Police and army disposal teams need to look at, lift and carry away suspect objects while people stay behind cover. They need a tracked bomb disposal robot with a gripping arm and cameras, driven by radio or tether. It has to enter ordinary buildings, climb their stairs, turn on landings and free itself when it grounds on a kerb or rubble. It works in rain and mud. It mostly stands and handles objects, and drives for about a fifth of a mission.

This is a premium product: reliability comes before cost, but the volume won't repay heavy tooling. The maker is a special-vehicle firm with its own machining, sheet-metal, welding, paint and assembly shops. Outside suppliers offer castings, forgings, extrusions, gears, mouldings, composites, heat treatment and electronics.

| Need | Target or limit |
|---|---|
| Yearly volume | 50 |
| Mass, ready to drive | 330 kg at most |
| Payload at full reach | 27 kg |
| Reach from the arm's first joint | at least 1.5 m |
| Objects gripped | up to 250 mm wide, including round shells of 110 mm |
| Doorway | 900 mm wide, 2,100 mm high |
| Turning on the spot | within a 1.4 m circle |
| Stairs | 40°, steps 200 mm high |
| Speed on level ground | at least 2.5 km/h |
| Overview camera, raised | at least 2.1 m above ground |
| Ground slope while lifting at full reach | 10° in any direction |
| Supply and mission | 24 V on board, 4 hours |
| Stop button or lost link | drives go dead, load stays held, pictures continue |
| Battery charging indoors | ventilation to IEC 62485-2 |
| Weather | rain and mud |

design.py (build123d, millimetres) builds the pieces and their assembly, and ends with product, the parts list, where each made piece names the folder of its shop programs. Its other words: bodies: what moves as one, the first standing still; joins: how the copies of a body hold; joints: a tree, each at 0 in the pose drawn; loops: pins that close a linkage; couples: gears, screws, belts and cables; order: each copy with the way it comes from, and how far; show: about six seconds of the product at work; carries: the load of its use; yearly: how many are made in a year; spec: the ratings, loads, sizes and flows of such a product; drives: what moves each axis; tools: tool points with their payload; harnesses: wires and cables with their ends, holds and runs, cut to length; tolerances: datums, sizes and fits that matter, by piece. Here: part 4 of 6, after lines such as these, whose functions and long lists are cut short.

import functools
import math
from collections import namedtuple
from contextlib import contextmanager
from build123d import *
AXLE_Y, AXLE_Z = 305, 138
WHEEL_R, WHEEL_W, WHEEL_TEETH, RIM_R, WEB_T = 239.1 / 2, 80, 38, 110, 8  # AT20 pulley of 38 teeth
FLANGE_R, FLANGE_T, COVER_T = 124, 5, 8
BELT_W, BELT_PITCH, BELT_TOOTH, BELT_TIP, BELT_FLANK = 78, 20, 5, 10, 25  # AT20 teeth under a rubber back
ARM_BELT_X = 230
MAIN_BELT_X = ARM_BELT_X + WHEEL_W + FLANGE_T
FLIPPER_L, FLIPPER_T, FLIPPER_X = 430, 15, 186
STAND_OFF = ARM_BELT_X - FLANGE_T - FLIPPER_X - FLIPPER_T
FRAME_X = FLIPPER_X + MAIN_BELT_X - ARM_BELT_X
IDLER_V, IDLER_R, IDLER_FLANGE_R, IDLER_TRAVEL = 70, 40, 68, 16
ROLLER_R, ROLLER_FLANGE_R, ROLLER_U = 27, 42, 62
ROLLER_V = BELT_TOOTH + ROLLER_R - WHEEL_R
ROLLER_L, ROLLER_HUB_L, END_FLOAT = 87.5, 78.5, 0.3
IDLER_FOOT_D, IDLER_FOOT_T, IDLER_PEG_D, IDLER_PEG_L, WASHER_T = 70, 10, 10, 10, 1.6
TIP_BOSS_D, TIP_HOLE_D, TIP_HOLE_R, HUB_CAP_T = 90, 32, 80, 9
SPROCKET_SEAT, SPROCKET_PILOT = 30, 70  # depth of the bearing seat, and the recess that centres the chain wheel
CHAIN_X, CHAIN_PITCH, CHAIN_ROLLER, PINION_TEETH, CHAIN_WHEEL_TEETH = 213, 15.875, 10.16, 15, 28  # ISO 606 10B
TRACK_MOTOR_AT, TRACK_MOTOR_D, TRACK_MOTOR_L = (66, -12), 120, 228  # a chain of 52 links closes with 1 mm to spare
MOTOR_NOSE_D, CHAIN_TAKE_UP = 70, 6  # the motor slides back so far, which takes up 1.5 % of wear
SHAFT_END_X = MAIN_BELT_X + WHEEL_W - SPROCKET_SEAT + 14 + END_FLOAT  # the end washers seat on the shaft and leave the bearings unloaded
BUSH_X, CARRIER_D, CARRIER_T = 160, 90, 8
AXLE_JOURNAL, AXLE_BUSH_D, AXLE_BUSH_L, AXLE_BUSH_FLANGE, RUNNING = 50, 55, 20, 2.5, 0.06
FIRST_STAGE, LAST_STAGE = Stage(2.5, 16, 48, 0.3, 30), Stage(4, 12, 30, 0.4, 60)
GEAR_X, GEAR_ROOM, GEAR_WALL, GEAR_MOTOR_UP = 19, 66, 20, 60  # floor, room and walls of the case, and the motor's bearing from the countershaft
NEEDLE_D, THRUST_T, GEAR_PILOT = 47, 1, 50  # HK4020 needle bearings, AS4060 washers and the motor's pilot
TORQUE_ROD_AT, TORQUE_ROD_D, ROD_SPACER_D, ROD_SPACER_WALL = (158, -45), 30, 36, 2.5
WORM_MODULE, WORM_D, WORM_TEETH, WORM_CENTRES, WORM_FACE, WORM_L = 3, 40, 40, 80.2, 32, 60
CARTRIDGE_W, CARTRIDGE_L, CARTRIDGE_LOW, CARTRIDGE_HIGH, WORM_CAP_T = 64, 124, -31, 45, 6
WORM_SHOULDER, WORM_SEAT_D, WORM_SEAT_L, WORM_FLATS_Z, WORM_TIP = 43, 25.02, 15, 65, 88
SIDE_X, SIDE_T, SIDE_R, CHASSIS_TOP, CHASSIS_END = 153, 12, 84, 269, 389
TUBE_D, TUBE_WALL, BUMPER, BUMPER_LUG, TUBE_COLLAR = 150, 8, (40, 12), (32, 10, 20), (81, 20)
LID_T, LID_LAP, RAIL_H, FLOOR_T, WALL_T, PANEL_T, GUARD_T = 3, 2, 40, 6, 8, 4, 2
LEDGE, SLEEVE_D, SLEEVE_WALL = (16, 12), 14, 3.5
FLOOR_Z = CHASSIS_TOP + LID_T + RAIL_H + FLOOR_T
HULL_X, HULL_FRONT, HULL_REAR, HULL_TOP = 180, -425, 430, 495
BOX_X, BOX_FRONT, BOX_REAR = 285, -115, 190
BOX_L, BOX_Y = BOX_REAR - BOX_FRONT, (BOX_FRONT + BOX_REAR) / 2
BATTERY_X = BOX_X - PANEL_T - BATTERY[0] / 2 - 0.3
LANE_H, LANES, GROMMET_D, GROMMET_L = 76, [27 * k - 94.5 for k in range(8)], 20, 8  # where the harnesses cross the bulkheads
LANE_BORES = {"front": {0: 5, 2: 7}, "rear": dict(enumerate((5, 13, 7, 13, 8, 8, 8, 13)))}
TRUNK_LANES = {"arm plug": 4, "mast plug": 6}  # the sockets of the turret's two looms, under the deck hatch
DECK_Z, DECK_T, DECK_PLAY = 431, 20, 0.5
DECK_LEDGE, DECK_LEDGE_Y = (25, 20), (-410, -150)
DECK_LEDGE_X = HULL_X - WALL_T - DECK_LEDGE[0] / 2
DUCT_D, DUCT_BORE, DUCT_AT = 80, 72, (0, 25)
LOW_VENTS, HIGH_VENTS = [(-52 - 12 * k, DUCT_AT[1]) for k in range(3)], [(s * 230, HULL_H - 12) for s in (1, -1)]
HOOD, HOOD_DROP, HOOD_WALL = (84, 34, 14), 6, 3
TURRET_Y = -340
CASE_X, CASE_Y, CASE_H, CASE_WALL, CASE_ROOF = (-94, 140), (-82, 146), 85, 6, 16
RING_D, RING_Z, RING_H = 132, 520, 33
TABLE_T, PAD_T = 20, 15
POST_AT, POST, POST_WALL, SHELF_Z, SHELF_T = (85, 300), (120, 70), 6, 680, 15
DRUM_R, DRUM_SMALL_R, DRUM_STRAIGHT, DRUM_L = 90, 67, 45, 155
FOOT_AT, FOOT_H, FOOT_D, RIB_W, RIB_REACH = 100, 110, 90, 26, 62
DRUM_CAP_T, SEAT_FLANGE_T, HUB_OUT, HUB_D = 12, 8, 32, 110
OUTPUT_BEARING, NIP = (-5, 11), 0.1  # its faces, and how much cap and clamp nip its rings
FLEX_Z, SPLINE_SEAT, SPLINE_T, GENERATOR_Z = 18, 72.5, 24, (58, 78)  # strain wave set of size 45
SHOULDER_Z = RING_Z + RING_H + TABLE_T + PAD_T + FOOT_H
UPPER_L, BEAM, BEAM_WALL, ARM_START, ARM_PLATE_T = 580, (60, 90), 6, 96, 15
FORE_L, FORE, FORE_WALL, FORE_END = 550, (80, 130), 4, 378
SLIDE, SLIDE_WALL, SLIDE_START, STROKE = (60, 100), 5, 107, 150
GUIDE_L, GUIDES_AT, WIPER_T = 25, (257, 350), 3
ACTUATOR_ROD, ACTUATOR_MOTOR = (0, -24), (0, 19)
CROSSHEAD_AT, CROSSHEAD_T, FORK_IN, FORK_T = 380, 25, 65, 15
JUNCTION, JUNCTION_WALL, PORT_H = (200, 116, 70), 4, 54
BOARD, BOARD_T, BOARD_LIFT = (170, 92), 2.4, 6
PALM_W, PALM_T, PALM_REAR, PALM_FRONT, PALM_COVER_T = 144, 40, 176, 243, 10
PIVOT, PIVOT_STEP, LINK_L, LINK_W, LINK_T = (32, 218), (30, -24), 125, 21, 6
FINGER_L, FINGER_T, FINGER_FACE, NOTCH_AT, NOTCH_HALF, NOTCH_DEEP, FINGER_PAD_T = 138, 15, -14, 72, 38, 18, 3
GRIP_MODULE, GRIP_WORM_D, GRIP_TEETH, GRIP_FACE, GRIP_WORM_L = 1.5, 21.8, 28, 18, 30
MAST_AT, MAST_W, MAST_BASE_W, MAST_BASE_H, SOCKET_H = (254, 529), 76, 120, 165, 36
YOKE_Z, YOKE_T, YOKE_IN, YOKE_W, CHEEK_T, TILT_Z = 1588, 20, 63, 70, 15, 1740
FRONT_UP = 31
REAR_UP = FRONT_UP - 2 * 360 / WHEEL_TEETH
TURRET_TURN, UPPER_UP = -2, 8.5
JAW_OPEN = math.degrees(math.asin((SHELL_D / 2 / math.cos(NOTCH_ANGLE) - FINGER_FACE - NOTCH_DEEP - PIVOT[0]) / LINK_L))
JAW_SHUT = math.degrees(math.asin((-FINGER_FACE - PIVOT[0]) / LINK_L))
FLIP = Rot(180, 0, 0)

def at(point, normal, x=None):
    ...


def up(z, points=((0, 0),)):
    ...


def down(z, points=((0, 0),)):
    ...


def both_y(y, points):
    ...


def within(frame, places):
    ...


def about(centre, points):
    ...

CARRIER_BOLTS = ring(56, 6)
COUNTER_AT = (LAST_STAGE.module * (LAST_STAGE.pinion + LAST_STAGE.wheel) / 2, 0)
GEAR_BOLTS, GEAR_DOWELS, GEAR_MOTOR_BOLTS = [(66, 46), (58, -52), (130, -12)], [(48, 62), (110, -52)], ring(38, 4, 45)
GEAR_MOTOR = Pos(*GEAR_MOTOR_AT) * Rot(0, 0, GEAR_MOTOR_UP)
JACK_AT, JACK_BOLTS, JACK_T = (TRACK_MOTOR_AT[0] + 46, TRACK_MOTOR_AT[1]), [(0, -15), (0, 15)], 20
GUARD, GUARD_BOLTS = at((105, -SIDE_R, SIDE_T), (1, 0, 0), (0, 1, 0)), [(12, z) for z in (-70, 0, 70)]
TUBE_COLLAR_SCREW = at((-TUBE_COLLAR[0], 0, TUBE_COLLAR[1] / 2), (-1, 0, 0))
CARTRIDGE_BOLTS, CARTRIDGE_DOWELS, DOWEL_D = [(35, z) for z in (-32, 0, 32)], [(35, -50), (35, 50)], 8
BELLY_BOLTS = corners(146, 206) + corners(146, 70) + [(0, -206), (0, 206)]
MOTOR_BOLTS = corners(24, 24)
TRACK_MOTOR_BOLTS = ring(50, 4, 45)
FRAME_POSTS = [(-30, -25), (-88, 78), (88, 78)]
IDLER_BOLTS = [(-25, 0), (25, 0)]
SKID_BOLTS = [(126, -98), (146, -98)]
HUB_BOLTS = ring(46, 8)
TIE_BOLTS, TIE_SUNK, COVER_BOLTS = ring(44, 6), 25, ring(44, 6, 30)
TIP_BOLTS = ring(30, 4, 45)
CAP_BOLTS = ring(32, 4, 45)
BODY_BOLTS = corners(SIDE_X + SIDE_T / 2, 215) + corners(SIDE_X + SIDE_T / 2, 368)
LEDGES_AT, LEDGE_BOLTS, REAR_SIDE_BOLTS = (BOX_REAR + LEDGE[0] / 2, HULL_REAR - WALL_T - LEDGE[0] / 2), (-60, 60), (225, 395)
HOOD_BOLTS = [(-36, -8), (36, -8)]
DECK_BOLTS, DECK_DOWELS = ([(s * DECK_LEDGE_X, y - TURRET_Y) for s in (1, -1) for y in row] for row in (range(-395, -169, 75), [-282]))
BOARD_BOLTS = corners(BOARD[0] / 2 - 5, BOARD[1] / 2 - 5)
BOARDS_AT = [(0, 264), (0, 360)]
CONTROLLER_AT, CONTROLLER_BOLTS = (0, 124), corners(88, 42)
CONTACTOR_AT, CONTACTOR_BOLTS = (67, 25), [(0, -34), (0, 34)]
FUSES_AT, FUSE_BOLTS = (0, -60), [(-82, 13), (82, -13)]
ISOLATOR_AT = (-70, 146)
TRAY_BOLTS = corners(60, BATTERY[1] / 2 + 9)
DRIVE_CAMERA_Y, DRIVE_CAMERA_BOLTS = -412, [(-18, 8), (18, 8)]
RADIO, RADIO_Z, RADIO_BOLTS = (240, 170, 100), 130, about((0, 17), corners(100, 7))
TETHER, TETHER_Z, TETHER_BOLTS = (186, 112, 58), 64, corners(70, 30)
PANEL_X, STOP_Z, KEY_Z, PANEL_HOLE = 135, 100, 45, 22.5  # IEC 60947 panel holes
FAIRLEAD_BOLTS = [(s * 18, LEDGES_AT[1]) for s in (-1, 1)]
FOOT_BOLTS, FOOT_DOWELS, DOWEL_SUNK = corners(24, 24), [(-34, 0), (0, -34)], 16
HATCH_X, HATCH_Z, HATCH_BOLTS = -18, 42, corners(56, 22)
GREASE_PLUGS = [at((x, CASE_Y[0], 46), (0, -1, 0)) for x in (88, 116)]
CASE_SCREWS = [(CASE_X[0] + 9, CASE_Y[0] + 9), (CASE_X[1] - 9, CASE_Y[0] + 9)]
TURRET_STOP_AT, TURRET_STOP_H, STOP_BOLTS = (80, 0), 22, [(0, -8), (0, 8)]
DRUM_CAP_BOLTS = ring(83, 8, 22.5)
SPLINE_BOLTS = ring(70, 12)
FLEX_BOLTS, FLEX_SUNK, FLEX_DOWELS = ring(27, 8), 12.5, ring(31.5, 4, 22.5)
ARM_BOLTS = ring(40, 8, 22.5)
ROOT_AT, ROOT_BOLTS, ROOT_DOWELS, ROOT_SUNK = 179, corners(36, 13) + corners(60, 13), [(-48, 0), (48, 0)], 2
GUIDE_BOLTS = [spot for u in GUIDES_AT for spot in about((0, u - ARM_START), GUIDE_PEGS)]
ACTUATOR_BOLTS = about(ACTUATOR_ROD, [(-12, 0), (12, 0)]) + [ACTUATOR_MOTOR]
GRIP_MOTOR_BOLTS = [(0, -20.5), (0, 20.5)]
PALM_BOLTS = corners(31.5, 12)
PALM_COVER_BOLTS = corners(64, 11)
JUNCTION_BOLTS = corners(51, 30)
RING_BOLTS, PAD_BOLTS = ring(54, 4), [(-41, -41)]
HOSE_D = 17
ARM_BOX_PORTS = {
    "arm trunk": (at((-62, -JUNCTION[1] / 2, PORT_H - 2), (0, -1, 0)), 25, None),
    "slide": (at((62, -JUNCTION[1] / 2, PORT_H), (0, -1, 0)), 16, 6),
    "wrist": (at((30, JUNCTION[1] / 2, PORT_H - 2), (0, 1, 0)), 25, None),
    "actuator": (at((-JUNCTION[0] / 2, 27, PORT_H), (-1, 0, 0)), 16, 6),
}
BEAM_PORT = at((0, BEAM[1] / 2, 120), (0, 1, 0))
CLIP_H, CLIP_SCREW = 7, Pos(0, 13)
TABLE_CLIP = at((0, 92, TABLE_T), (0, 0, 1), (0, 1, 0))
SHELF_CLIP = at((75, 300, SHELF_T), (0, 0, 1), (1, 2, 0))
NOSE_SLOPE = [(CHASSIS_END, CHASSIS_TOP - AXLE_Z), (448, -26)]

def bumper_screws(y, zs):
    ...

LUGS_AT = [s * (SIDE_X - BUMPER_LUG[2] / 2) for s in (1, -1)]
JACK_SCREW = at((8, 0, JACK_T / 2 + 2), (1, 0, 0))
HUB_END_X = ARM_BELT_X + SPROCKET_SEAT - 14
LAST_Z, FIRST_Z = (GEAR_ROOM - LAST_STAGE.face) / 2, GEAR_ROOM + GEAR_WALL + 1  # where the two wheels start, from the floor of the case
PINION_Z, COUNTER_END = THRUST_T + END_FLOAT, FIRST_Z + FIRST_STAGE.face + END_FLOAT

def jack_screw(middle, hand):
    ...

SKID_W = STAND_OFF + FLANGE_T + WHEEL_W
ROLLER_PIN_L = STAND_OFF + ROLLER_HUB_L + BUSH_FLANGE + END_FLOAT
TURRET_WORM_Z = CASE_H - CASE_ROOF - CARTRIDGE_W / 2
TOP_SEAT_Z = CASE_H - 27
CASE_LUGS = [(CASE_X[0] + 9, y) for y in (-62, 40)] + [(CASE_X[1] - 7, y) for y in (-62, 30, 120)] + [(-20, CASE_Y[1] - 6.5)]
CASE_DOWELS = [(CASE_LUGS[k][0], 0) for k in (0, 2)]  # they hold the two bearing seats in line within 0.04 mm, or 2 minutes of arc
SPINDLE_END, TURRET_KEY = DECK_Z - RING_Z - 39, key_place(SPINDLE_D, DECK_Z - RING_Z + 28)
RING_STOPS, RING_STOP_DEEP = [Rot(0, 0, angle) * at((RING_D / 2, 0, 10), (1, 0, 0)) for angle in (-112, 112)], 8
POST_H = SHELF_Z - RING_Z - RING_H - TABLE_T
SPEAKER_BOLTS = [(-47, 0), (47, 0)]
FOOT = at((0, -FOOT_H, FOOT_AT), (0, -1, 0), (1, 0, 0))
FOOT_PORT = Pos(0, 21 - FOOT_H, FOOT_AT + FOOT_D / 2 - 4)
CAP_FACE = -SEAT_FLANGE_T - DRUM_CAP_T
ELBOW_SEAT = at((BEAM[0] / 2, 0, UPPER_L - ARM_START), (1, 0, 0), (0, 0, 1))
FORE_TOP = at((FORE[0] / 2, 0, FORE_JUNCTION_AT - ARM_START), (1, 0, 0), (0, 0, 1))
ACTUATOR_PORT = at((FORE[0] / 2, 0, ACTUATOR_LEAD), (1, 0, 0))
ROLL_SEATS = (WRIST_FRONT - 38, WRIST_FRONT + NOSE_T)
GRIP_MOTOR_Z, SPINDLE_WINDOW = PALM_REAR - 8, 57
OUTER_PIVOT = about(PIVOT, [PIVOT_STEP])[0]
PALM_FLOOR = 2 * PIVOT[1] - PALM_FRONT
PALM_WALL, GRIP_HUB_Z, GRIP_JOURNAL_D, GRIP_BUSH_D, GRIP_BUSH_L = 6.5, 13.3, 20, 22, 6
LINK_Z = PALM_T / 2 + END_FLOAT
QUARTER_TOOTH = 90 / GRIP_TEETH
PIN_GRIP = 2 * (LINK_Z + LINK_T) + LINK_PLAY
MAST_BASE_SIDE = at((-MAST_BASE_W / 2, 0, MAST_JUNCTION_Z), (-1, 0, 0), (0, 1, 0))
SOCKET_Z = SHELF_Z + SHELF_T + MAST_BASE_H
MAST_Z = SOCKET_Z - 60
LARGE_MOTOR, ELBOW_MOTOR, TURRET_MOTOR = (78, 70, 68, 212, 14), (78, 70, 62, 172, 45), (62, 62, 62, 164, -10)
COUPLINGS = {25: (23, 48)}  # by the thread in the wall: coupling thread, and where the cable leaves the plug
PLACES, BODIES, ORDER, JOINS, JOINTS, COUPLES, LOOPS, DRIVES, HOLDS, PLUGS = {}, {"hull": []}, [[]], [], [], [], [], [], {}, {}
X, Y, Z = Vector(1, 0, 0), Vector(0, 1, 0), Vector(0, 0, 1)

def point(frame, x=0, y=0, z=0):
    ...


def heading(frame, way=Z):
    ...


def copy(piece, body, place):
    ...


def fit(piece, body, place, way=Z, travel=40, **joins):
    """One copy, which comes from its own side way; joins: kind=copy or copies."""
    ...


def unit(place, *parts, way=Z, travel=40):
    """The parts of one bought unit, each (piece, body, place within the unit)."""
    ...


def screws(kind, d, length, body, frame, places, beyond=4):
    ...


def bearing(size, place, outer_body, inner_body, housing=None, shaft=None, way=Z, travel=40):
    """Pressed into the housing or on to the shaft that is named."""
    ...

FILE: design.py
@contextmanager
def aside(name, frame, *moves):
    """A group that is built on the bench; moves lead from its place outward."""
    ORDER.append([])
    yield
    built = ORDER.pop()
    way = {"from": heading(frame, moves[0].normalized()), "travel": moves[0].length} if len(moves) == 1 else {"path": [heading(frame, move) for move in moves]}
    ORDER[-1].extend([{"group": name, "steps": built}, {"put": ["@" + name], **way}])


def hinge(name, on, moves, frame, way=Z, **more):
    JOINTS.append({"name": name, "type": "hinge", "on": on, "moves": moves, "at": point(frame), "axis": heading(frame, way), **more})


def couple(follows, drive, follower, driver, **more):
    COUPLES.append({"follows": follows, "drive": drive, "between": [follower, driver], **more})


def drive(joint, motor, rated, peak, speed, brake=True, **more):
    DRIVES.append({"joint": joint, "by": motor, "rated": rated, "peak": peak, "speed": speed, "brake": brake, **more})


def clip(name, body, place, bore):
    HOLDS[name] = {"by": fit(f"Cable clip {bore}", body, place, travel=15), "at": point(place, z=CLIP_H), "along": heading(place, X)}
    screws("Button", 4, 10, body, place * CLIP_SCREW, up(2))


def gland(name, body, frame, place, thread, bore):
    if bore is None:
        PLUGS[name] = (fit(f"Socket M{COUPLINGS[thread][0]}", body, frame * place, travel=10), fit(f"Plug M{COUPLINGS[thread][0]}", body, frame * place, travel=12), frame * place, thread)
    else:
        HOLDS[name] = {"by": fit(f"Gland M{thread}x{bore}", body, frame * place, travel=10), "at": point(frame * place, z=thread - 5), "along": heading(frame * place)}


def dowels(size, body, frame, places, into, kind="Dowel"):
    """Each stands on its place, and is pressed into the copy named."""
    for place in within(frame, places):
        fit(f"{kind} {size}", body, place, travel=28, press=into)


def grommet(name, body, place, wall, bore, hole=GROMMET_D):
    HOLDS[name] = {"by": fit(f"Grommet {hole}x{bore}", body, place, travel=12, press=wall), "at": point(place, z=-3), "along": heading(place)}  # a second lip snaps behind the wall


HERE = Location()
SIDES = {"left": at((0, 0, AXLE_Z), X, Y), "right": at((0, 0, AXLE_Z), -X, -Y)}  # z outward, x toward the chain's axle
CHAIN_END, GEAR_END = {"left": "rear", "right": "front"}, {"left": "front", "right": "rear"}
RAISED = {"front": FRONT_UP, "rear": REAR_UP}
FLOOR = Pos(0, 0, FLOOR_Z)
REAR = at((0, HULL_REAR, FLOOR_Z), Y, -X)
BATTERIES = [FLOOR * Pos(0, BOX_Y) * Rot(0, 0, angle) * Pos(BATTERY_X, 0) for angle in (0, 180)]
ISOLATOR = at((ISOLATOR_AT[0], BOX_FRONT, FLOOR_Z + ISOLATOR_AT[1]), -Y, X)
DECK = Pos(0, TURRET_Y, DECK_Z)
TURRET = Pos(0, TURRET_Y) * Rot(0, 0, TURRET_TURN)
SHELF = TURRET * Pos(0, 0, SHELF_Z)
SHOULDER = TURRET * at((-FOOT_AT, 0, SHOULDER_Z), X, Y)
UPPER = SHOULDER * Rot(0, 0, UPPER_UP)
UPPER_BEAM = UPPER * at((ARM_START, 0, BEAM[1] / 2 - HUB_OUT), X, Y)
ELBOW = UPPER * Pos(UPPER_L, BEAM[0] / 2 + FOOT_H, BEAM[1] / 2 - HUB_OUT + FOOT_AT) * Rot(0, 180, 0)
LOWER = ELBOW * Rot(0, 0, UPPER_UP)
FOREARM = LOWER * at((ARM_START, 0, FORE[1] / 2 - HUB_OUT), X, Y)
CROSSHEAD = FOREARM * Pos(0, 0, CROSSHEAD_AT - ARM_START)
FORK = LOWER * Pos(FORE_L, 0, FORE[1] / 2 - HUB_OUT)
HAND = FORK * Rot(0, 90, 0)
ROLL = HAND * Rot(0, 0, 90)
PALM = ROLL * Rot(90, 0, 0)
MAST = TURRET * Pos(*MAST_AT)
MAST_BOX, ARM_BOX = MAST * Pos(0, 0, SHELF_Z + SHELF_T) * MAST_BASE_SIDE, FOREARM * FORE_TOP
DRIVE_SIDE, CABLE_SIDE = FORK * Pos(0, 0, FORK_IN), FORK * FLIP * Pos(0, 0, FORK_IN)
CAMERA = MAST * at((0, 0, TILT_Z), -Y, X)
GRIP_AT = PIVOT[1] + LINK_L * math.cos(math.radians(JAW_OPEN)) + NOTCH_AT


def build_chassis():
    """A tub that is TIG welded tight all round; its seats are bored and its threads cut afterwards."""
    belly = fit("Belly plate", "hull", Pos(0, 0, AXLE_Z - TUBE_D / 2 - PANEL_T))
    tubes = [fit("Axle tube", "hull", side * Pos(-AXLE_Y, 0) * Rot(0, 0, -90), -X, weld=belly) for side in SIDES.values()]
    plates = [fit(f"{name.title()} side plate", "hull", side * Pos(0, 0, SIDE_X), weld=[belly, *tubes]) for name, side in SIDES.items()]
    for side, tube, walls in zip(SIDES.values(), tubes, (plates, plates[::-1])):
        fit("End wall", "hull", side * Pos(0, -AXLE_Z), Y, 90, weld=[*plates, tubes[tube == tubes[0]]])
        for wall, z in zip(walls, (SIDE_X - TUBE_COLLAR[1], -SIDE_X)):
            fit("Tube collar", "hull", side * Pos(-AXLE_Y, 0, z), -X, 150, weld=[tube, wall])
    top, low = (Vector(-x, y) for x, y in NOSE_SLOPE)
    bumper = SIDES["left"] * at(top + (low - top) * 0.4, Z, top - low) * Pos(0, -7)
    for wall, z in zip(plates, LUGS_AT):
        fit("Bumper lug", "hull", bumper * Pos(0, -(BUMPER[1] + BUMPER_LUG[1]) / 2, z), Y, weld=wall)  # the seam is dressed flush under the bumper
    for collar in PLACES["Tube collar"]:
        screws("Cap", 5, 5, "hull", collar, [TUBE_COLLAR_SCREW])
    fit("Bumper", "hull", bumper, Y)
    screws("Cap", 6, 16, "hull", bumper, bumper_screws(BUMPER[1] / 2 - 6, LUGS_AT))
    for side in SIDES.values():
        for place in within(side, up(SIDE_X + SIDE_T, FRAME_POSTS)):
            fit("Frame post", "hull", place)
        screws("Countersunk", 10, 30, "hull", side, down(SIDE_X, FRAME_POSTS))

def build_track_motor(name):
    side = SIDES[name]
    place, wall = side * Pos(*TRACK_MOTOR_AT, SIDE_X) * FLIP, side * Pos(0, 0, SIDE_X + SIDE_T)
    motor = [copy("Track motor", "hull", place), copy("Track motor shaft", f"{name} pinion", place)]
    ORDER[-1].append({"put": motor, "path": [heading(place, Z * 70), [0, 0, 220]]})
    for bolt in within(wall, up(0, about(TRACK_MOTOR_AT, TRACK_MOTOR_BOLTS))):
        fit("Washer 8x16", "hull", bolt, travel=10)
    screws("Cap", 8, 30, "hull", wall, up(WASHER_T, about(TRACK_MOTOR_AT, TRACK_MOTOR_BOLTS)))
    fit("Jack block", "hull", wall * Pos(*JACK_AT))
    screws("Cap", 6, 30, "hull", wall, up(JACK_T, about(JACK_AT, JACK_BOLTS)))
    screws("Cap", 8, 30, "hull", wall * Pos(*TRACK_MOTOR_AT), [at(((MOTOR_NOSE_D - RUNNING) / 2 + 30, 0, JACK_SCREW.position.Z), X)])
    hinge(f"{name} pinion", "hull", f"{name} pinion", place, -Z if name == "left" else Z)
    drive(f"{name} track", motor, 195, 260, 385)


def build_cartridge(body, frame, phase):
    """A worm between two taper roller bearings in its housing."""
    fit("Worm housing", "hull", frame)
    worm = fit("Worm", body, frame * Rot(0, 0, phase), Z, 130)
    for end in (frame, frame * FLIP):
        bearing(32005, end * Pos(0, 0, WORM_SHOULDER), "hull", body, shaft=worm, travel=50)
    fit("Shim", "hull", frame * FLIP * Pos(0, 0, WORM_SHOULDER + WORM_SEAT_L))  # chosen to take up the bearings' play
    fit("Worm cap", "hull", frame * FLIP * Pos(0, 0, CARTRIDGE_L / 2))
    screws("Button", 6, 20, "hull", frame * FLIP, up(CARTRIDGE_L / 2 + WORM_CAP_T, MOTOR_BOLTS))
    fit("Motor flange", "hull", frame * Pos(0, 0, CARTRIDGE_L / 2))
    hinge(body, "hull", body, frame)
    return worm


def gearmotor(piece, place, fixed, moving, phase=0):
    return unit(place, (piece, fixed, HERE), (piece + " output", moving, Pos(0, 0, -2) * Rot(0, 0, phase)), travel=26)


def build_gear(end, frame, swing):
    """The articulator gear of one end, built on the bench; swing is the angle at which the cross shaft stands."""
    body, counter, rotor = f"{end} articulators", f"{end} countershaft", f"{end} pinion"
    first, last = (stage.wheel / stage.pinion for stage in (FIRST_STAGE, LAST_STAGE))
    phase = 180 + 180 / LAST_STAGE.pinion - swing * last
    shaft, walls = frame * Pos(*COUNTER_AT) * Rot(0, 0, phase), {"Gear case": HERE, "Gear plate": Pos(0, 0, GEAR_ROOM)}

    def wall(piece, inward):
        name = fit(piece, "hull", frame * walls[piece])
        fit("Bush 50x55", "hull", frame * walls[piece] * inward, press=name)
        fit("Needle bearing", "hull", frame * Pos(*COUNTER_AT) * walls[piece] * inward * Pos(0, 0, -GEAR_WALL), press=name)
        return name

    dowels("8x24", "hull", frame, up(GEAR_ROOM - 12, GEAR_DOWELS), wall("Gear case", HERE))
    fit("Thrust washer", "hull", shaft)
    wheel = fit("Axle gear", body, frame * Rot(0, 0, swing), Z, 90)
    pinion = fit("Countershaft", counter, shaft, Z, 90)
    fit("Thrust washer", "hull", shaft * Pos(0, 0, GEAR_ROOM - THRUST_T), Z, 60)
    with aside(f"{end} gear plate", frame, Z * 60):
        wall("Gear plate", FLIP)
    screws("Countersunk", 10, 40, "hull", frame, up(GEAR_ROOM + GEAR_WALL, GEAR_BOLTS))
    mount, turned = frame * GEAR_MOTOR * Pos(0, 0, GEAR_ROOM), Rot(0, 0, (phase - GEAR_MOTOR_UP) * first - 180 / FIRST_STAGE.pinion)
    motor = unit(mount * FLIP, ("Flipper motor", "hull", HERE), ("Flipper motor pinion", rotor, turned), travel=140)
    screws("Countersunk", 8, 35, "hull", mount, up(GEAR_WALL, GEAR_MOTOR_BOLTS))
    gear = fit("Counter gear", counter, shaft * Pos(0, 0, FIRST_Z))
    fit("End washer", counter, shaft * Pos(0, 0, COUNTER_END))
    screws("Button", 10, 25, counter, shaft, up(COUNTER_END + 6))
    hinge(counter, "hull", counter, shaft * Pos(0, 0, GEAR_ROOM / 2), -Z)
    hinge(rotor, "hull", rotor, mount, -Z)
    couple(counter, body, pinion, wheel, ratio=-last)
    couple(rotor, counter, motor[1], gear, ratio=-first)
    return motor


def build_axle(name):
    """The cross shaft that swings both articulators of one end."""
    end, axle = GEAR_END[name], SIDES[name] * Pos(-AXLE_Y, 0)
    body, swung, rod = f"{end} articulators", axle * Rot(0, 0, 180 - RAISED[end]), axle * Pos(*TORQUE_ROD_AT)
    hinge(body, "hull", body, axle, -Z, range=[round(-75 - RAISED[end]), round(80 - RAISED[end])])
    with aside(f"{end} gear", axle, X * 80, Y * 220):
        motor = build_gear(end, axle * Pos(0, 0, GEAR_X), 180 - RAISED[end])
    fit("Cross shaft", body, swung, Z, 560)
    for piece in ("Long rod spacer", "Short rod spacer"):
        fit(piece, "hull", rod, X, 60)
    fit("Torque rod", "hull", rod, Z, 340)
    for over in (HERE, FLIP):
        fit("Washer 8x40", "hull", rod * over * Pos(0, 0, SIDE_X + SIDE_T))
        screws("Button", 8, 16, "hull", rod * over, up(SIDE_X + SIDE_T + 2))
        with aside(f"axle carrier {len(PLACES.get('Axle carrier', [])) + 1}", axle * over, Z * 250):
            carrier = fit("Axle carrier", "hull", axle * over * Pos(0, 0, SIDE_X + SIDE_T))
            fit("Bush 50x55", "hull", axle * over * Pos(0, 0, BUSH_X), press=carrier)
            fit("Seal 60x72", "hull", axle * over * Pos(0, 0, BUSH_X + 4), press=carrier)
        screws("Countersunk", 6, 20, "hull", axle * over, up(SIDE_X + SIDE_T + CARRIER_T, CARRIER_BOLTS))
        fit("Flipper hub", body, swung * over * Pos(0, 0, FLIPPER_X), Z, 250)
    drive(body, motor, 1200, 1500, 9)


def build_rollers(name, body, frame, middle, hand):
    """Two rollers and the idler on the plate whose inner face is frame."""
    spots = [("Roller", "roller 1", middle - ROLLER_U, ROLLER_V), ("Roller", "roller 2", middle + ROLLER_U, ROLLER_V), ("Idler", "idler", middle, IDLER_V)]
    for piece, label, u, v in spots:
        place, own = frame * Pos(u, hand * v, FLIPPER_T), f"{name} {label}"
        fit(f"{piece} pin", body, place, travel=15)
        if piece == "Roller":
            screws("Countersunk", 10, 25, body, place, down(-FLIPPER_T))
        else:
            for bolt in within(place, up(IDLER_FOOT_T, IDLER_BOLTS)):
                fit("Washer 8x16", body, bolt, travel=10)
            screws("Hex", 8, 25, body, place, up(IDLER_FOOT_T + WASHER_T, IDLER_BOLTS))  # an open spanner reaches them behind the idler
        with aside(own, place, Z * 90):
            spool_copy = fit(piece, own, place * Pos(0, 0, STAND_OFF))
            for end in within(place, down(STAND_OFF) + up(STAND_OFF + ROLLER_HUB_L)):
                fit("Bush 20x23", own, end, press=spool_copy)
        fit("Washer 8x32", body, place * Pos(0, 0, ROLLER_PIN_L), travel=10)
        screws("Button", 8, 16, body, place, up(ROLLER_PIN_L + 2))
        hinge(own, body, own, place * Pos(0, 0, STAND_OFF + ROLLER_HUB_L / 2))
    fit("Set screw M5x25", body, frame * jack_screw(middle, hand))


def build_corner(name, end, hand):
    """One articulator and the double sprocket beside it."""
    axle, body, corner = SIDES[name] * Pos(hand * AXLE_Y, 0), f"{end} articulators", f"{name} {end}"
    swung = axle * Rot(0, 0, RAISED[end] if hand > 0 else 180 - RAISED[end])
    arm, tip, forward = swung * Pos(0, 0, FLIPPER_X), swung * Pos(FLIPPER_L, 0, ARM_BELT_X), Z if name == "left" else -Z
    wheel_body, sprocket_body = f"{corner} tip wheel", f"{corner} sprocket"
    with aside(f"{corner} articulator", axle, Z * 230):
        fit("Flipper plate A" if hand > 0 else "Flipper plate B", body, arm, Z, 70)
        build_rollers(corner, body, arm, FLIPPER_L / 2, hand)
        fit("Tip axle", body, arm * Pos(FLIPPER_L, 0, FLIPPER_T))
        screws("Countersunk", 8, 25, body, arm, down(0, about((FLIPPER_L, 0), TIP_BOLTS)))
        with aside(wheel_body, tip, Z * 100):
            wheel = fit("Tip wheel", wheel_body, tip)
            for face in within(tip, down(14) + up(WHEEL_W - 14)):
                bearing(6204, face, wheel_body, body, housing=wheel)
            fit("Tip flange", wheel_body, tip * FLIP)
            screws("Button", 6, 16, wheel_body, tip, down(-FLANGE_T, CAP_BOLTS))
        fit("Washer 8x24", body, tip * Pos(0, 0, WHEEL_W + END_FLOAT))
        screws("Button", 8, 16, body, tip, up(WHEEL_W + END_FLOAT + 2))
        fit("Tip flange", wheel_body, tip * Pos(0, 0, WHEEL_W))
        fit("Hub cap", wheel_body, tip * Pos(0, 0, WHEEL_W + FLANGE_T))
        screws("Countersunk", 6, 25, wheel_body, tip, up(WHEEL_W + FLANGE_T + HUB_CAP_T, CAP_BOLTS))
    screws("Countersunk", 10, 25, body, arm, up(FLIPPER_T, HUB_BOLTS))
    inner_x, outer_x = ARM_BELT_X - FLANGE_T, MAIN_BELT_X + WHEEL_W
    with aside(sprocket_body, axle, Z * 180):
        nut = fit("Chain wheel" if hand > 0 else "Clamp ring", sprocket_body, axle * Pos(0, 0, inner_x - 15))
        fit("Sprocket flange", sprocket_body, axle * Pos(0, 0, inner_x))
        with aside(f"{corner} inner sprocket", axle, Z * 20):
            inner = fit("Sprocket", sprocket_body, axle * Pos(0, 0, ARM_BELT_X + WHEEL_W) * FLIP)
            bearing(6007, axle * Pos(0, 0, HUB_END_X), sprocket_body, body, housing=inner, way=-Z)
            fit("Seal 50x62", sprocket_body, axle * Pos(0, 0, ARM_BELT_X + 3), -Z, press=inner)
    fit("Shaft spacer", body, axle * Pos(0, 0, ARM_BELT_X + SPROCKET_SEAT), Z, 130)
    fit("Sprocket flange", sprocket_body, axle * Pos(0, 0, MAIN_BELT_X - FLANGE_T), Z, 90)
    outer = fit("Sprocket", sprocket_body, axle * Pos(0, 0, MAIN_BELT_X), Z, 90)
    bearing(6007, axle * Pos(0, 0, outer_x - SPROCKET_SEAT), sprocket_body, body, housing=outer)
    fit("End washer", body, axle * Pos(0, 0, SHAFT_END_X))
    screws("Button", 10, 25, body, axle, up(SHAFT_END_X + 6))
    screws("Cap", 8, 160, sprocket_body, axle, up(outer_x - TIE_SUNK, TIE_BOLTS))
    fit("Sprocket cover", sprocket_body, axle * Pos(0, 0, outer_x))
    screws("Countersunk", 6, 20, sprocket_body, axle, up(outer_x + COVER_T, COVER_BOLTS))
    joint = f"{name} track" if hand > 0 else sprocket_body
    hinge(joint, "hull", sprocket_body, axle * Pos(0, 0, MAIN_BELT_X), forward)
    hinge(wheel_body, body, wheel_body, tip * Pos(0, 0, WHEEL_W / 2), forward)
    lying = Pos(0, 0, ARM_BELT_X + (WHEEL_W - hand * BELT_W) / 2) * (HERE if hand > 0 else FLIP)
    couple(wheel_body, joint, wheel, inner, belt=fit("Flipper belt", body, swung * lying, None))
    return nut, outer


def build_track(name):
    side, pinion_body = SIDES[name], f"{name} pinion"
    place = side * Pos(*TRACK_MOTOR_AT, CHAIN_X)
    guard = side * Pos(0, 0, SIDE_X) * GUARD
    fit("Chain guard", "hull", guard, -X)
    screws("Button", 4, 10, "hull", guard, [at((x, GUARD_T, z), Y) for x, z in GUARD_BOLTS])
    pinion = fit("Chain pinion", pinion_body, place)
    fit("Washer 8x32", pinion_body, place * Pos(0, 0, 4))
    screws("Button", 8, 16, pinion_body, place, up(6))
    chain_wheel, driven = build_corner(name, CHAIN_END[name], 1)
    _, trailing = build_corner(name, GEAR_END[name], -1)
    couple(pinion_body, f"{name} track", pinion, chain_wheel, belt=fit("Chain", "hull", side * Pos(0, 0, CHAIN_X), None))
    frame = side * Pos(0, 0, FRAME_X)
    with aside(f"{name} track frame", side, Z * 150):
        fit("Track frame", "hull", frame)
        build_rollers(name, "hull", frame, 0, 1)
        for piece, near, far in (("Skid", 0, SKID_W - LID_T), ("Skid plate", SKID_W - LID_T, SKID_W)):
            fit(piece, "hull", frame * Pos(0, 0, FLIPPER_T + near))
            fit(piece, "hull", frame * Pos(0, 0, FLIPPER_T + far) * Rot(0, 180, 0), -Z)
        screws("Cap", 8, 120, "hull", frame, up(FLIPPER_T + SKID_W, [(s * x, y) for s in (1, -1) for x, y in SKID_BOLTS]))
    screws("Cap", 10, 35, "hull", frame, up(FLIPPER_T, FRAME_POSTS))
    main_belt = fit("Main belt", "hull", side * Pos(-AXLE_Y, 0, MAIN_BELT_X + (WHEEL_W - BELT_W) / 2), None)
    couple(f"{name} {GEAR_END[name]} sprocket", f"{name} track", trailing, driven, belt=main_belt)


def mount_board(piece, body, frame):
    for place in within(frame, up(0, BOARD_BOLTS)):
        fit("Board spacer", body, place, travel=10)
    fit(piece, body, frame * Pos(0, 0, BOARD_LIFT), Z, 60)
    screws("Button", 3, 12, body, frame, up(BOARD_LIFT + BOARD_T, BOARD_BOLTS))


def build_hull():
    rail_z = FLOOR_Z - FLOOR_T - RAIL_H / 2
    belly = PLACES["Belly plate"][0]
    fit("Belly hatch", "hull", belly, -Z, 10)
    screws("Countersunk", 4, 8, "hull", belly, down(-PANEL_T, BELLY_BOLTS))
    screws("Button", 6, 6, "hull", belly, down(-PANEL_T))
    fit("Chassis lid", "hull", Pos(0, 0, CHASSIS_TOP))
    with aside("hull", HERE, Z * 300):
        floor = fit("Hull floor", "hull", Pos(0, 0, FLOOR_Z - FLOOR_T))  # all walls and rails are TIG welded to it
        fit("Cable duct", "hull", Pos(*DUCT_AT, CHASSIS_TOP + LID_T), -Z, weld=floor)
        for half in (HERE, Rot(0, 0, 180)):
            fit("Floor channel", "hull", half * at((88, 0, rail_z), -Y, -Z), X, weld=floor)
            rail = fit("Body rail", "hull", half * at((SIDE_X + SIDE_T / 2, 0, rail_z), -Y, X), -Y, weld=floor)
            for place in within(half, up(CHASSIS_TOP + LID_T, [bolt for bolt in BODY_BOLTS if bolt[0] > 0])):
                fit("Rail sleeve", "hull", place, -Z, 45, weld=rail)
        walls = [fit(piece, "hull", FLOOR * at((0, BOX_Y + s * (BOX_L / 2 - WALL_T), 0), Y * s, X * -s), Y, weld=floor) for piece, s in (("Front bulkhead", -1), ("Bulkhead", 1))]
        noses, rears = [], []
        for s in (1, -1):
            place = FLOOR * at((s * (HULL_X - WALL_T / 2) - WALL_T / 2, 0, 0), X, Y)
            noses.append(fit("Nose side", "hull", place, Y, weld=[floor, walls[0]]))
            fit("Deck ledge", "hull", at((s * DECK_LEDGE_X, 0, DECK_Z - DECK_T - DECK_LEDGE[1] / 2), Y, -X), Y, 110, weld=noses[-1])  # both are clamped under a dummy deck, and welded from below
            rears.append(fit("Rear side", "hull", place, Y, weld=[floor, walls[1]]))
        fit("Front panel", "hull", FLOOR * at((0, HULL_FRONT + WALL_T, 0), -Y, X), weld=[floor, *noses])
        panel = fit("Rear panel", "hull", REAR * Pos(0, 0, -WALL_T), weld=[floor, *rears])
        for y, wall in zip(LEDGES_AT, (walls[1], panel)):
            fit("Lid ledge", "hull", at((0, y, HULL_TOP - LEDGE[1] / 2), X, Y), Y, weld=wall)
        for (end, bores), wall, s in zip(LANE_BORES.items(), walls, (-1, 1)):
            for lane, bore in bores.items():
                grommet((end, lane), "hull", FLOOR * at((LANES[lane], BOX_Y + s * BOX_L / 2, LANE_H), Y * s), wall, bore)
        for k, half in enumerate((HERE, Rot(0, 0, 180)), 1):
            for s in (1, -1):
                fit("Rail cap", "hull", half * at((SIDE_X + SIDE_T / 2, s * (CHASSIS_END + 20), rail_z), Y * s, X), press=f"Body rail-{k}")
        for vent in within(PLACES["Bulkhead"][0], up(WALL_T, HIGH_VENTS)):
            fit("Vent hood", "hull", vent)
            screws("Cap", 4, 20, "hull", vent, up(HOOD[2], HOOD_BOLTS))
        fit("Drive camera", "hull", Pos(0, DRIVE_CAMERA_Y, FLOOR_Z - FLOOR_T), -Z)
        fit("Fairlead", "hull", at((0, FAIRLEAD_BOLTS[0][1] + 7.5, FLOOR_Z - FLOOR_T), -Y, X), -Y)
        screws("Cap", 5, 14, "hull", FLOOR, up(0, about((0, DRIVE_CAMERA_Y), DRIVE_CAMERA_BOLTS)))
        screws("Cap", 5, 16, "hull", FLOOR, up(0, FAIRLEAD_BOLTS))
        for piece, spot in (("Stop button", (-PANEL_X, STOP_Z)), ("Key switch", (-PANEL_X, KEY_Z)), ("Pendant socket", (PANEL_X, KEY_Z)), ("Charge socket", (PANEL_X, STOP_Z))):
            fit(piece, "hull", REAR * Pos(*spot), Z, 45)
            fit("Panel nut", "hull", REAR * Pos(*spot, -WALL_T) * FLIP, Z, 35)
        fit("Radio", "hull", REAR * Pos(0, RADIO_Z))
        fit("Tether unit", "hull", REAR * Pos(0, TETHER_Z))
        screws("Button", 6, 16, "hull", REAR, down(-WALL_T, about((0, RADIO_Z), RADIO_BOLTS) + about((0, TETHER_Z), TETHER_BOLTS)), LEDGE[0])
    screws("Cap", 6, 60, "hull", FLOOR, up(0, BODY_BOLTS))
    for piece, spot, bolts in (("Track controller", CONTROLLER_AT, CONTROLLER_BOLTS), ("Contactor", CONTACTOR_AT, CONTACTOR_BOLTS), ("Fuse block", FUSES_AT, FUSE_BOLTS)):
        fit(piece, "hull", FLOOR * Pos(*spot), Z, 180)
        screws("Button", 4, 10, "hull", FLOOR, up(5, about(spot, bolts)))
    for piece, spot in zip(("Driver board", "Control board"), BOARDS_AT):
        mount_board(piece, "hull", FLOOR * Pos(*spot))
    for place in BATTERIES:
        fit("Battery tray", "hull", place, Z, 180)
        screws("Button", 4, 12, "hull", place, up(WALL_T, TRAY_BOLTS))
    place = FLOOR * at((-60, -290, 0), Z, Y)
    mount = fit("Tie mount", "hull", place, glue=floor)
    HOLDS["camera floor"] = {"tie": mount, "at": point(place, z=8.8), "along": [0, 1, 0]}


def build_drum(joint, frame, fixed, moving, motor_angle, ratio):
    """Angle gearmotor, strain wave gear and output hub in the cast drum."""
    rotor, turned = f"{joint} input", frame * Rot(0, 0, UPPER_UP)
    title = joint.title()
    drum = fit("Joint drum", fixed, frame)
    gland(f"{joint} foot", fixed, frame, FOOT_PORT, 25, HOSE_D)
    bearing(6004, frame * Pos(0, 0, 139), fixed, rotor, housing=drum, way=-Z, travel=160)
    shaft = fit("Input shaft", rotor, frame, -Z, 190)
    generator, _, flexspline = unit(frame, (f"{title} wave generator", rotor, HERE), (f"{title} circular spline", fixed, HERE), (f"{title} flexspline", moving, Rot(0, 0, UPPER_UP)), way=-Z, travel=100)  # they go in one by one
    screws("Cap", 8, 40, fixed, frame, down(SPLINE_SEAT - SPLINE_T, SPLINE_BOLTS))  # at 15 kN each they hold 1890 N m
    fit("Thrust sleeve", rotor, frame, -Z, 45)
    with aside(f"{joint} clamp", frame, Z * -40):
        clamp = fit("Hub clamp", moving, turned)
        bearing(608, frame * Pos(0, 0, FLEX_Z), moving, rotor, housing=clamp, shaft=shaft)
        dowels("6x24", moving, turned, down(FLEX_Z + 9, FLEX_DOWELS), clamp, "Spring pin")  # the flexspline comes with its holes finished
    fit("Bearing seat", fixed, frame, -Z)
    bearing("RB10016", frame * Pos(0, 0, OUTPUT_BEARING[0]), fixed, moving, way=-Z)
    fit("Output hub", moving, turned, -Z)
    screws("Cap", 12, 50, moving, turned, down(FLEX_SUNK - HUB_OUT, FLEX_BOLTS))  # at 42 kN each they hold 1360 N m by friction, against 1140 at the peak; the pins alone shear at 1640
    with aside(f"{joint} cap", frame, Z * -50):
        cap = fit("Drum cap", fixed, frame)
        fit("Seal 110x130", fixed, frame * Pos(0, 0, CAP_FACE + 3), press=cap)
    screws("Countersunk", 5, 30, fixed, frame, down(CAP_FACE, DRUM_CAP_BOLTS))
    motor = gearmotor(f"{title} motor", frame * Pos(0, 0, DRUM_L) * Rot(0, 0, motor_angle), fixed, rotor, -motor_angle)
    screws("Cap", 6, 80, fixed, frame, up(DRUM_L + LARGE_MOTOR[1], MOTOR_BOLTS))
    hinge(rotor, fixed, rotor, frame * Pos(0, 0, 145))
    couple(rotor, joint, generator, flexspline, ratio=-ratio, unit=True)
    return motor


def build_turret():
    spindle, table = TURRET * Pos(0, 0, RING_Z), TURRET * Pos(0, 0, RING_Z + RING_H)
    # Interlock: while the front articulators stand over 45 degrees the controller keeps the turret within 30 of ahead, and beyond that it keeps them under 45
    # Against tipping, they lie flat on the ground before the shoulder passes 60 or the grip goes 700 from the turret's axis, and stay so until the arm is back
    # With the payload the robot then tips on no slope under 27 degrees, at full reach to any side; with them raised, on none under 15
    hinge("turret", "hull", "turret", DECK, range=[-90 - TURRET_TURN, 90 - TURRET_TURN])
    hinge("shoulder", "turret", "upper arm", SHOULDER, range=[-4, 196])
    for k, spot in enumerate(DECK_DOWELS, 1):
        dowels("8x24", "hull", DECK, up(-DECK_T - 12, [spot]), f"Deck ledge-{k}")
    with aside("turret", HERE, Z * 120):
        top = fit("Turret table", "turret", table)
        post = fit("Mast post", "turret", table * Pos(*POST_AT, TABLE_T), weld=top)
        shelf = fit("Mast shelf", "turret", SHELF, weld=post)
        base = fit("Mast base", "turret", MAST * Pos(0, 0, SHELF_Z + SHELF_T), weld=shelf)
        fit("Mast step", "turret", MAST * Pos(0, 0, MAST_Z), Z, 80, weld=base)
        fit("Mast socket", "turret", MAST * Pos(0, 0, SOCKET_Z), weld=base)
        fit("Motor guard", "turret", SHELF * at((126, 122, SHELF_T), -Y, X), Y, weld=shelf)
        fit("Speaker", "turret", table * at((POST_AT[0], POST_AT[1] - POST[1] / 2, TABLE_T + POST_H / 2), -Y, X))
        screws("Button", 4, 10, "turret", PLACES["Speaker"][0], up(4, SPEAKER_BOLTS))
        clip("table", "turret", table * TABLE_CLIP, 11)
        clip("shelf", "turret", SHELF * SHELF_CLIP, 11)
        dowels("8x40", "turret", table, up(TABLE_T + PAD_T + DOWEL_SUNK - 40, FOOT_DOWELS), top, "Spring pin")
        fit("Foot pad", "turret", table * Pos(0, 0, TABLE_T))
        screws("Cap", 8, 30, "turret", table, up(TABLE_T + PAD_T, PAD_BOLTS))
        with aside("shoulder drum", HERE, Z * 80):
            drive("shoulder", build_drum("shoulder", SHOULDER, "turret", "upper arm", 0, 160), 815, 1140, 9)  # the gear's limits for mean and starting torque; the motor gives 0.8 N m x 2000 x 0.85 x 0.7 = 950
        screws("Cap", 10, 40, "turret", table, down(10.5, FOOT_BOLTS))
        fit("Turret spindle", "turret", spindle, -Z)
        screws("Cap", 10, 35, "turret", spindle, down(15, RING_BOLTS))
        screws("Cap", 6, 6, "turret", spindle, RING_STOPS)
        with aside("turret case", HERE, Z * -140):
            case = fit("Turret case", "hull", DECK)
            bearing(32010, DECK * Pos(0, 0, TOP_SEAT_Z), "hull", "turret", housing=case)
            fit("Seal 62x80", "hull", DECK * Pos(0, 0, TOP_SEAT_Z + 20.2), press=case)
            hatch = DECK * at((HATCH_X, CASE_Y[0], HATCH_Z), -Y, X)
            fit("Hatch", "hull", hatch)
            screws("Button", 4, 8, "hull", hatch, up(LID_T, HATCH_BOLTS))
            screws("Cap", 6, 6, "hull", DECK, GREASE_PLUGS + up(CASE_H, CASE_SCREWS))
            fit("Turret stop", "hull", DECK * Pos(*TURRET_STOP_AT, CASE_H))
            screws("Cap", 6, 30, "hull", DECK, up(CASE_H + TURRET_STOP_H, about(TURRET_STOP_AT, STOP_BOLTS)))
            dowels("8x24", "hull", DECK, up(CASE_H - 24, about((WORM_CENTRES, 0), CARTRIDGE_DOWELS)) + down(12, CASE_DOWELS), case)
        fit("Turret key", "turret", spindle * TURRET_KEY, travel=12)
        frame, phase = DECK * at((WORM_CENTRES, 0, TURRET_WORM_Z), Y, Z), -90 - WORM_TEETH * TURRET_TURN
        with aside("turret drive", HERE, Z * -120):
            worm = build_cartridge("turret worm", frame, phase)
            motor = gearmotor("Turret motor", frame * Pos(0, 0, CARTRIDGE_L / 2 + WORM_CAP_T) * Rot(0, 0, -90), "hull", "turret worm", phase + 90)
            screws("Cap", 6, 80, "hull", frame, up(CARTRIDGE_L / 2 + WORM_CAP_T + TURRET_MOTOR[1], MOTOR_BOLTS))
            wheel = fit("Turret wheel", "turret", TURRET * Pos(0, 0, DECK_Z + TURRET_WORM_Z), Vector(*polar(-1, -TURRET_TURN)), 30)
        screws("Countersunk", 10, 35, "hull", DECK, up(CASE_H, [(WORM_CENTRES + y, z) for y, z in CARTRIDGE_BOLTS]))
        deck = fit("Deck", "hull", DECK, -Z, 60)
        screws("Cap", 8, 35, "hull", DECK, down(-DECK_T, CASE_LUGS))
        bearing(32010, DECK * Pos(0, 0, -4) * FLIP, "hull", "turret", housing=deck)
        fit("Lock nut", "turret", DECK * Pos(0, 0, -24) * FLIP)
    screws("Cap", 8, 40, "hull", DECK, up(0, DECK_BOLTS))  # the arm's peak lifts a screw by 2.3 kN of its 15
    for name, lane in TRUNK_LANES.items():
        gland(name, "hull", FLOOR, at((LANES[lane], BOX_FRONT, LANE_H), -Y, X), 25, None)
        for step in ORDER[-1][-2:]:  # they come down through the hatch
            step["path"] = [[0, -19, 0], [0, 0, 130]]
            del step["from"], step["travel"]
    fit("Main switch", "hull", ISOLATOR, -Z, 55)
    fit("Panel nut", "hull", ISOLATOR, Z, 45)
    couple("turret worm", "turret", worm, wheel, ratio=-WORM_TEETH)
    drive("turret", motor, 160, 260, 15)


def build_junction(piece, board, body, frame, ports, board_angle):
    fit(piece, body, frame)
    screws("Button", 4, 8, body, frame, up(JUNCTION_WALL, JUNCTION_BOLTS))
    mount_board(board, body, frame * Pos(0, 0, JUNCTION_WALL) * Rot(0, 0, board_angle))
    for name, port in ports.items():
        gland(name, body, frame, *port)


def build_root(body, frame, wall, screw_length, way):
    """The plate that joins an arm's tube to its hub; the nut plate comes along way."""
    root = frame * Pos(ROOT_AT, 0, -HUB_OUT)
    fit("Nut plate", body, root * Pos(0, 0, wall), way.normalized(), way.length)
    arm_plate = fit("Arm plate", body, frame * Pos(0, 0, -HUB_OUT - ARM_PLATE_T), -Z)
    dowels("8x24", body, root, down(24 - ARM_PLATE_T, ROOT_DOWELS), arm_plate)
    screws("Countersunk", 8, screw_length, body, root, down(ROOT_SUNK - ARM_PLATE_T, ROOT_BOLTS))  # class 10.9 at 20 kN each: the unpainted faces hold 1200 N m, against 980 at the peak

def build_arm():
    hinge("elbow", "upper arm", "forearm", ELBOW, range=[-4, 176], after={"shoulder": 90})  # it opens fully once the upper arm is off the hull
    with aside("upper arm", UPPER, Z * -30):
        fit("Upper beam", "upper arm", UPPER_BEAM)
        build_root("upper arm", UPPER, BEAM_WALL, 30, X * -160)
        with aside("elbow drum", ELBOW, Y * 30):
            drive("elbow", build_drum("elbow", ELBOW, "upper arm", "forearm", -90, 160), 570, 900, 9)  # 0.48 N m x 2000 x 0.85 x 0.7
            dowels("8x24", "upper arm", ELBOW * FOOT, up(-DOWEL_SUNK, FOOT_DOWELS), "Joint drum-2", "Spring pin")
        screws("Cap", 10, 25, "upper arm", UPPER_BEAM * ELBOW_SEAT, down(-BEAM_WALL, FOOT_BOLTS))
        gland("beam", "upper arm", UPPER_BEAM, BEAM_PORT, 25, None)
    screws("Countersunk", 10, 30, "upper arm", UPPER, down(-HUB_OUT - ARM_PLATE_T, ARM_BOLTS))
    with aside("forearm", LOWER, Z * -30):
        tube = fit("Forearm tube", "forearm", FOREARM)
        fit("Forearm end", "forearm", FOREARM, -Z, weld=tube)
        build_root("forearm", LOWER, FORE_WALL, 25, X * 280)
        actuator = unit(FOREARM * Pos(0, 0, 10), ("Actuator", "forearm", HERE), ("Actuator rod", "slide", Pos(*ACTUATOR_ROD)), travel=290)
        screws("Countersunk", 6, 20, "forearm", FOREARM, down(0, ACTUATOR_BOLTS))
        grommet("forearm", "forearm", FOREARM * ACTUATOR_PORT, tube, 8, 13)
        for u in GUIDES_AT:
            fit("Slide guide", "forearm", FOREARM * Pos(0, 0, u - ARM_START), Z, 120)
        screws("Button", 6, 8, "forearm", FOREARM, both_y(FORE[1] / 2, GUIDE_BOLTS))
        fit("Slide wiper", "forearm", FOREARM * Pos(0, 0, FORE_END - ARM_START - WIPER_T), glue=tube)
        with aside("slide", FOREARM, Z * 270):
            slide = fit("Slide tube", "slide", FOREARM * Pos(0, 0, SLIDE_START - ARM_START))
            fit("Crosshead", "slide", CROSSHEAD, weld=slide)
        screws("Cap", 10, 30, "slide", CROSSHEAD, up(CROSSHEAD_T - 11, [ACTUATOR_ROD]))
        build_junction("Arm box", "Arm driver board", "forearm", ARM_BOX, ARM_BOX_PORTS, 180)
    screws("Countersunk", 10, 30, "forearm", LOWER, down(-HUB_OUT - ARM_PLATE_T, ARM_BOLTS))
    JOINTS.append({"name": "extension", "type": "slide", "on": "forearm", "moves": "slide", "at": point(CROSSHEAD), "axis": heading(FOREARM), "range": [0, STROKE]})
    drive("extension", actuator, 2600, 3500, 20)  # 80 W x 0.65 at 20 mm/s; with the payload the guides bear 6.2 kN, and ask 1900 N when dry (friction 0.3)


def build_gripper():
    """One worm turns the inner links of both parallelograms."""
    swing = 90 - JAW_OPEN
    phase, worm_frame = GRIP_TEETH * (swing + QUARTER_TOOTH - 180), ROLL * Pos(0, 0, PIVOT[1])
    jaws = {"upper": PALM, "lower": PALM * Rot(0, 180, 0)}
    palm = fit("Palm", "hand", PALM)
    fit("Bush 10x12", "hand", ROLL * Pos(0, 0, PALM_FLOOR), Z, 70, press=palm)
    for jaw in jaws.values():
        for over in (HERE, FLIP):
            fit("Bush 20x22", "hand", jaw * Pos(*PIVOT) * over * Pos(0, 0, PALM_T / 2 - GRIP_BUSH_L), travel=10, press=palm)
    with aside("grip gear", ROLL, Z * 90):
        worm = fit("Grip worm", "grip worm", worm_frame * Rot(0, 0, phase))
        wheels = []
        for (name, jaw), over in zip(jaws.items(), (HERE, FLIP)):
            wheels.append(copy("Grip wheel", f"{name} drive link", jaw * Pos(*PIVOT) * Rot(0, 0, swing) * over * Rot(0, 0, QUARTER_TOOTH)))
            ORDER[-1].append({"put": wheels[-1:], "from": heading(jaw, X), "travel": 20})
    with aside("palm cover", ROLL, Z * 20):
        cover = fit("Palm cover", "hand", ROLL * Pos(0, 0, PALM_FRONT))
        fit("Bush 10x12", "hand", ROLL * Pos(0, 0, PALM_FRONT) * FLIP, press=cover)
    screws("Countersunk", 5, 20, "hand", ROLL, up(PALM_FRONT + PALM_COVER_T, PALM_COVER_BOLTS))
    for name, jaw in jaws.items():
        driver, guide, finger_body = f"{name} drive link", f"{name} guide link", f"{name} finger"
        inner, outer = (jaw * Pos(*pivot) * Rot(0, 0, swing) for pivot in (PIVOT, OUTER_PIVOT))
        tip = jaw * Pos(*about(PIVOT, [polar(LINK_L, swing)])[0])
        for over in (HERE, FLIP):
            fit("Grip journal", driver, inner * over, travel=10)
            fit("Drive link", driver, inner * over * Pos(0, 0, LINK_Z))
            fit("Guide link", guide, outer * over * Pos(0, 0, LINK_Z))
        with aside(finger_body, jaw, Y * 80):
            finger = fit("Finger", finger_body, tip)
            fit("Finger pad", finger_body, tip, -X, glue=finger)
        for pin, circlip, body, place in (("Grip pin", "Circlip 10", driver, inner), ("Link pin", "Circlip 7", "hand", outer), ("Link pin", "Circlip 7", finger_body, tip), ("Link pin", "Circlip 7", finger_body, tip * Pos(*PIVOT_STEP))):
            fit(pin, body, place * Pos(0, 0, -PIN_GRIP / 2), -Z, 65)
            fit(circlip, body, place * Pos(0, 0, PIN_GRIP / 2), -X, 14, snap=f"{pin}-{len(PLACES[pin])}")
        hinge("grip" if name == "upper" else driver, "hand", driver, inner, -Z, range=[round(JAW_SHUT - JAW_OPEN, 1), round(88 - JAW_OPEN, 1)])
        hinge(guide, "hand", guide, outer, -Z)
        hinge(finger_body, driver, finger_body, tip)
        LOOPS.append({"between": [guide, finger_body], "at": point(tip, *PIVOT_STEP), "axis": heading(jaw)})
    hinge("grip worm", "hand", "grip worm", worm_frame)
    couple("grip worm", "grip", worm, wheels[0], ratio=-GRIP_TEETH)
    couple("lower drive link", "grip worm", wheels[1], worm, ratio=-1 / GRIP_TEETH)
    with aside("roll spindle", ROLL, Z * -30):
        fit("Roll spindle", "hand", ROLL)
        motor = unit(ROLL * Pos(0, 0, GRIP_MOTOR_Z) * FLIP, ("Grip motor", "hand", HERE), ("Grip motor output", "grip worm", Rot(0, 0, -phase)), way=-Z, travel=120)
        screws("Cap", 3, 8, "hand", ROLL, up(GRIP_MOTOR_Z + 3, GRIP_MOTOR_BOLTS))
    screws("Countersunk", 5, 25, "hand", ROLL, down(ROLL_SEATS[1] + 1, PALM_BOLTS))
    drive("grip", motor, 55, 70, 6, brake=False)  # 220 N a jaw, set by the current, which stays on so that the jaws follow what settles in the vee; without power the worm holds
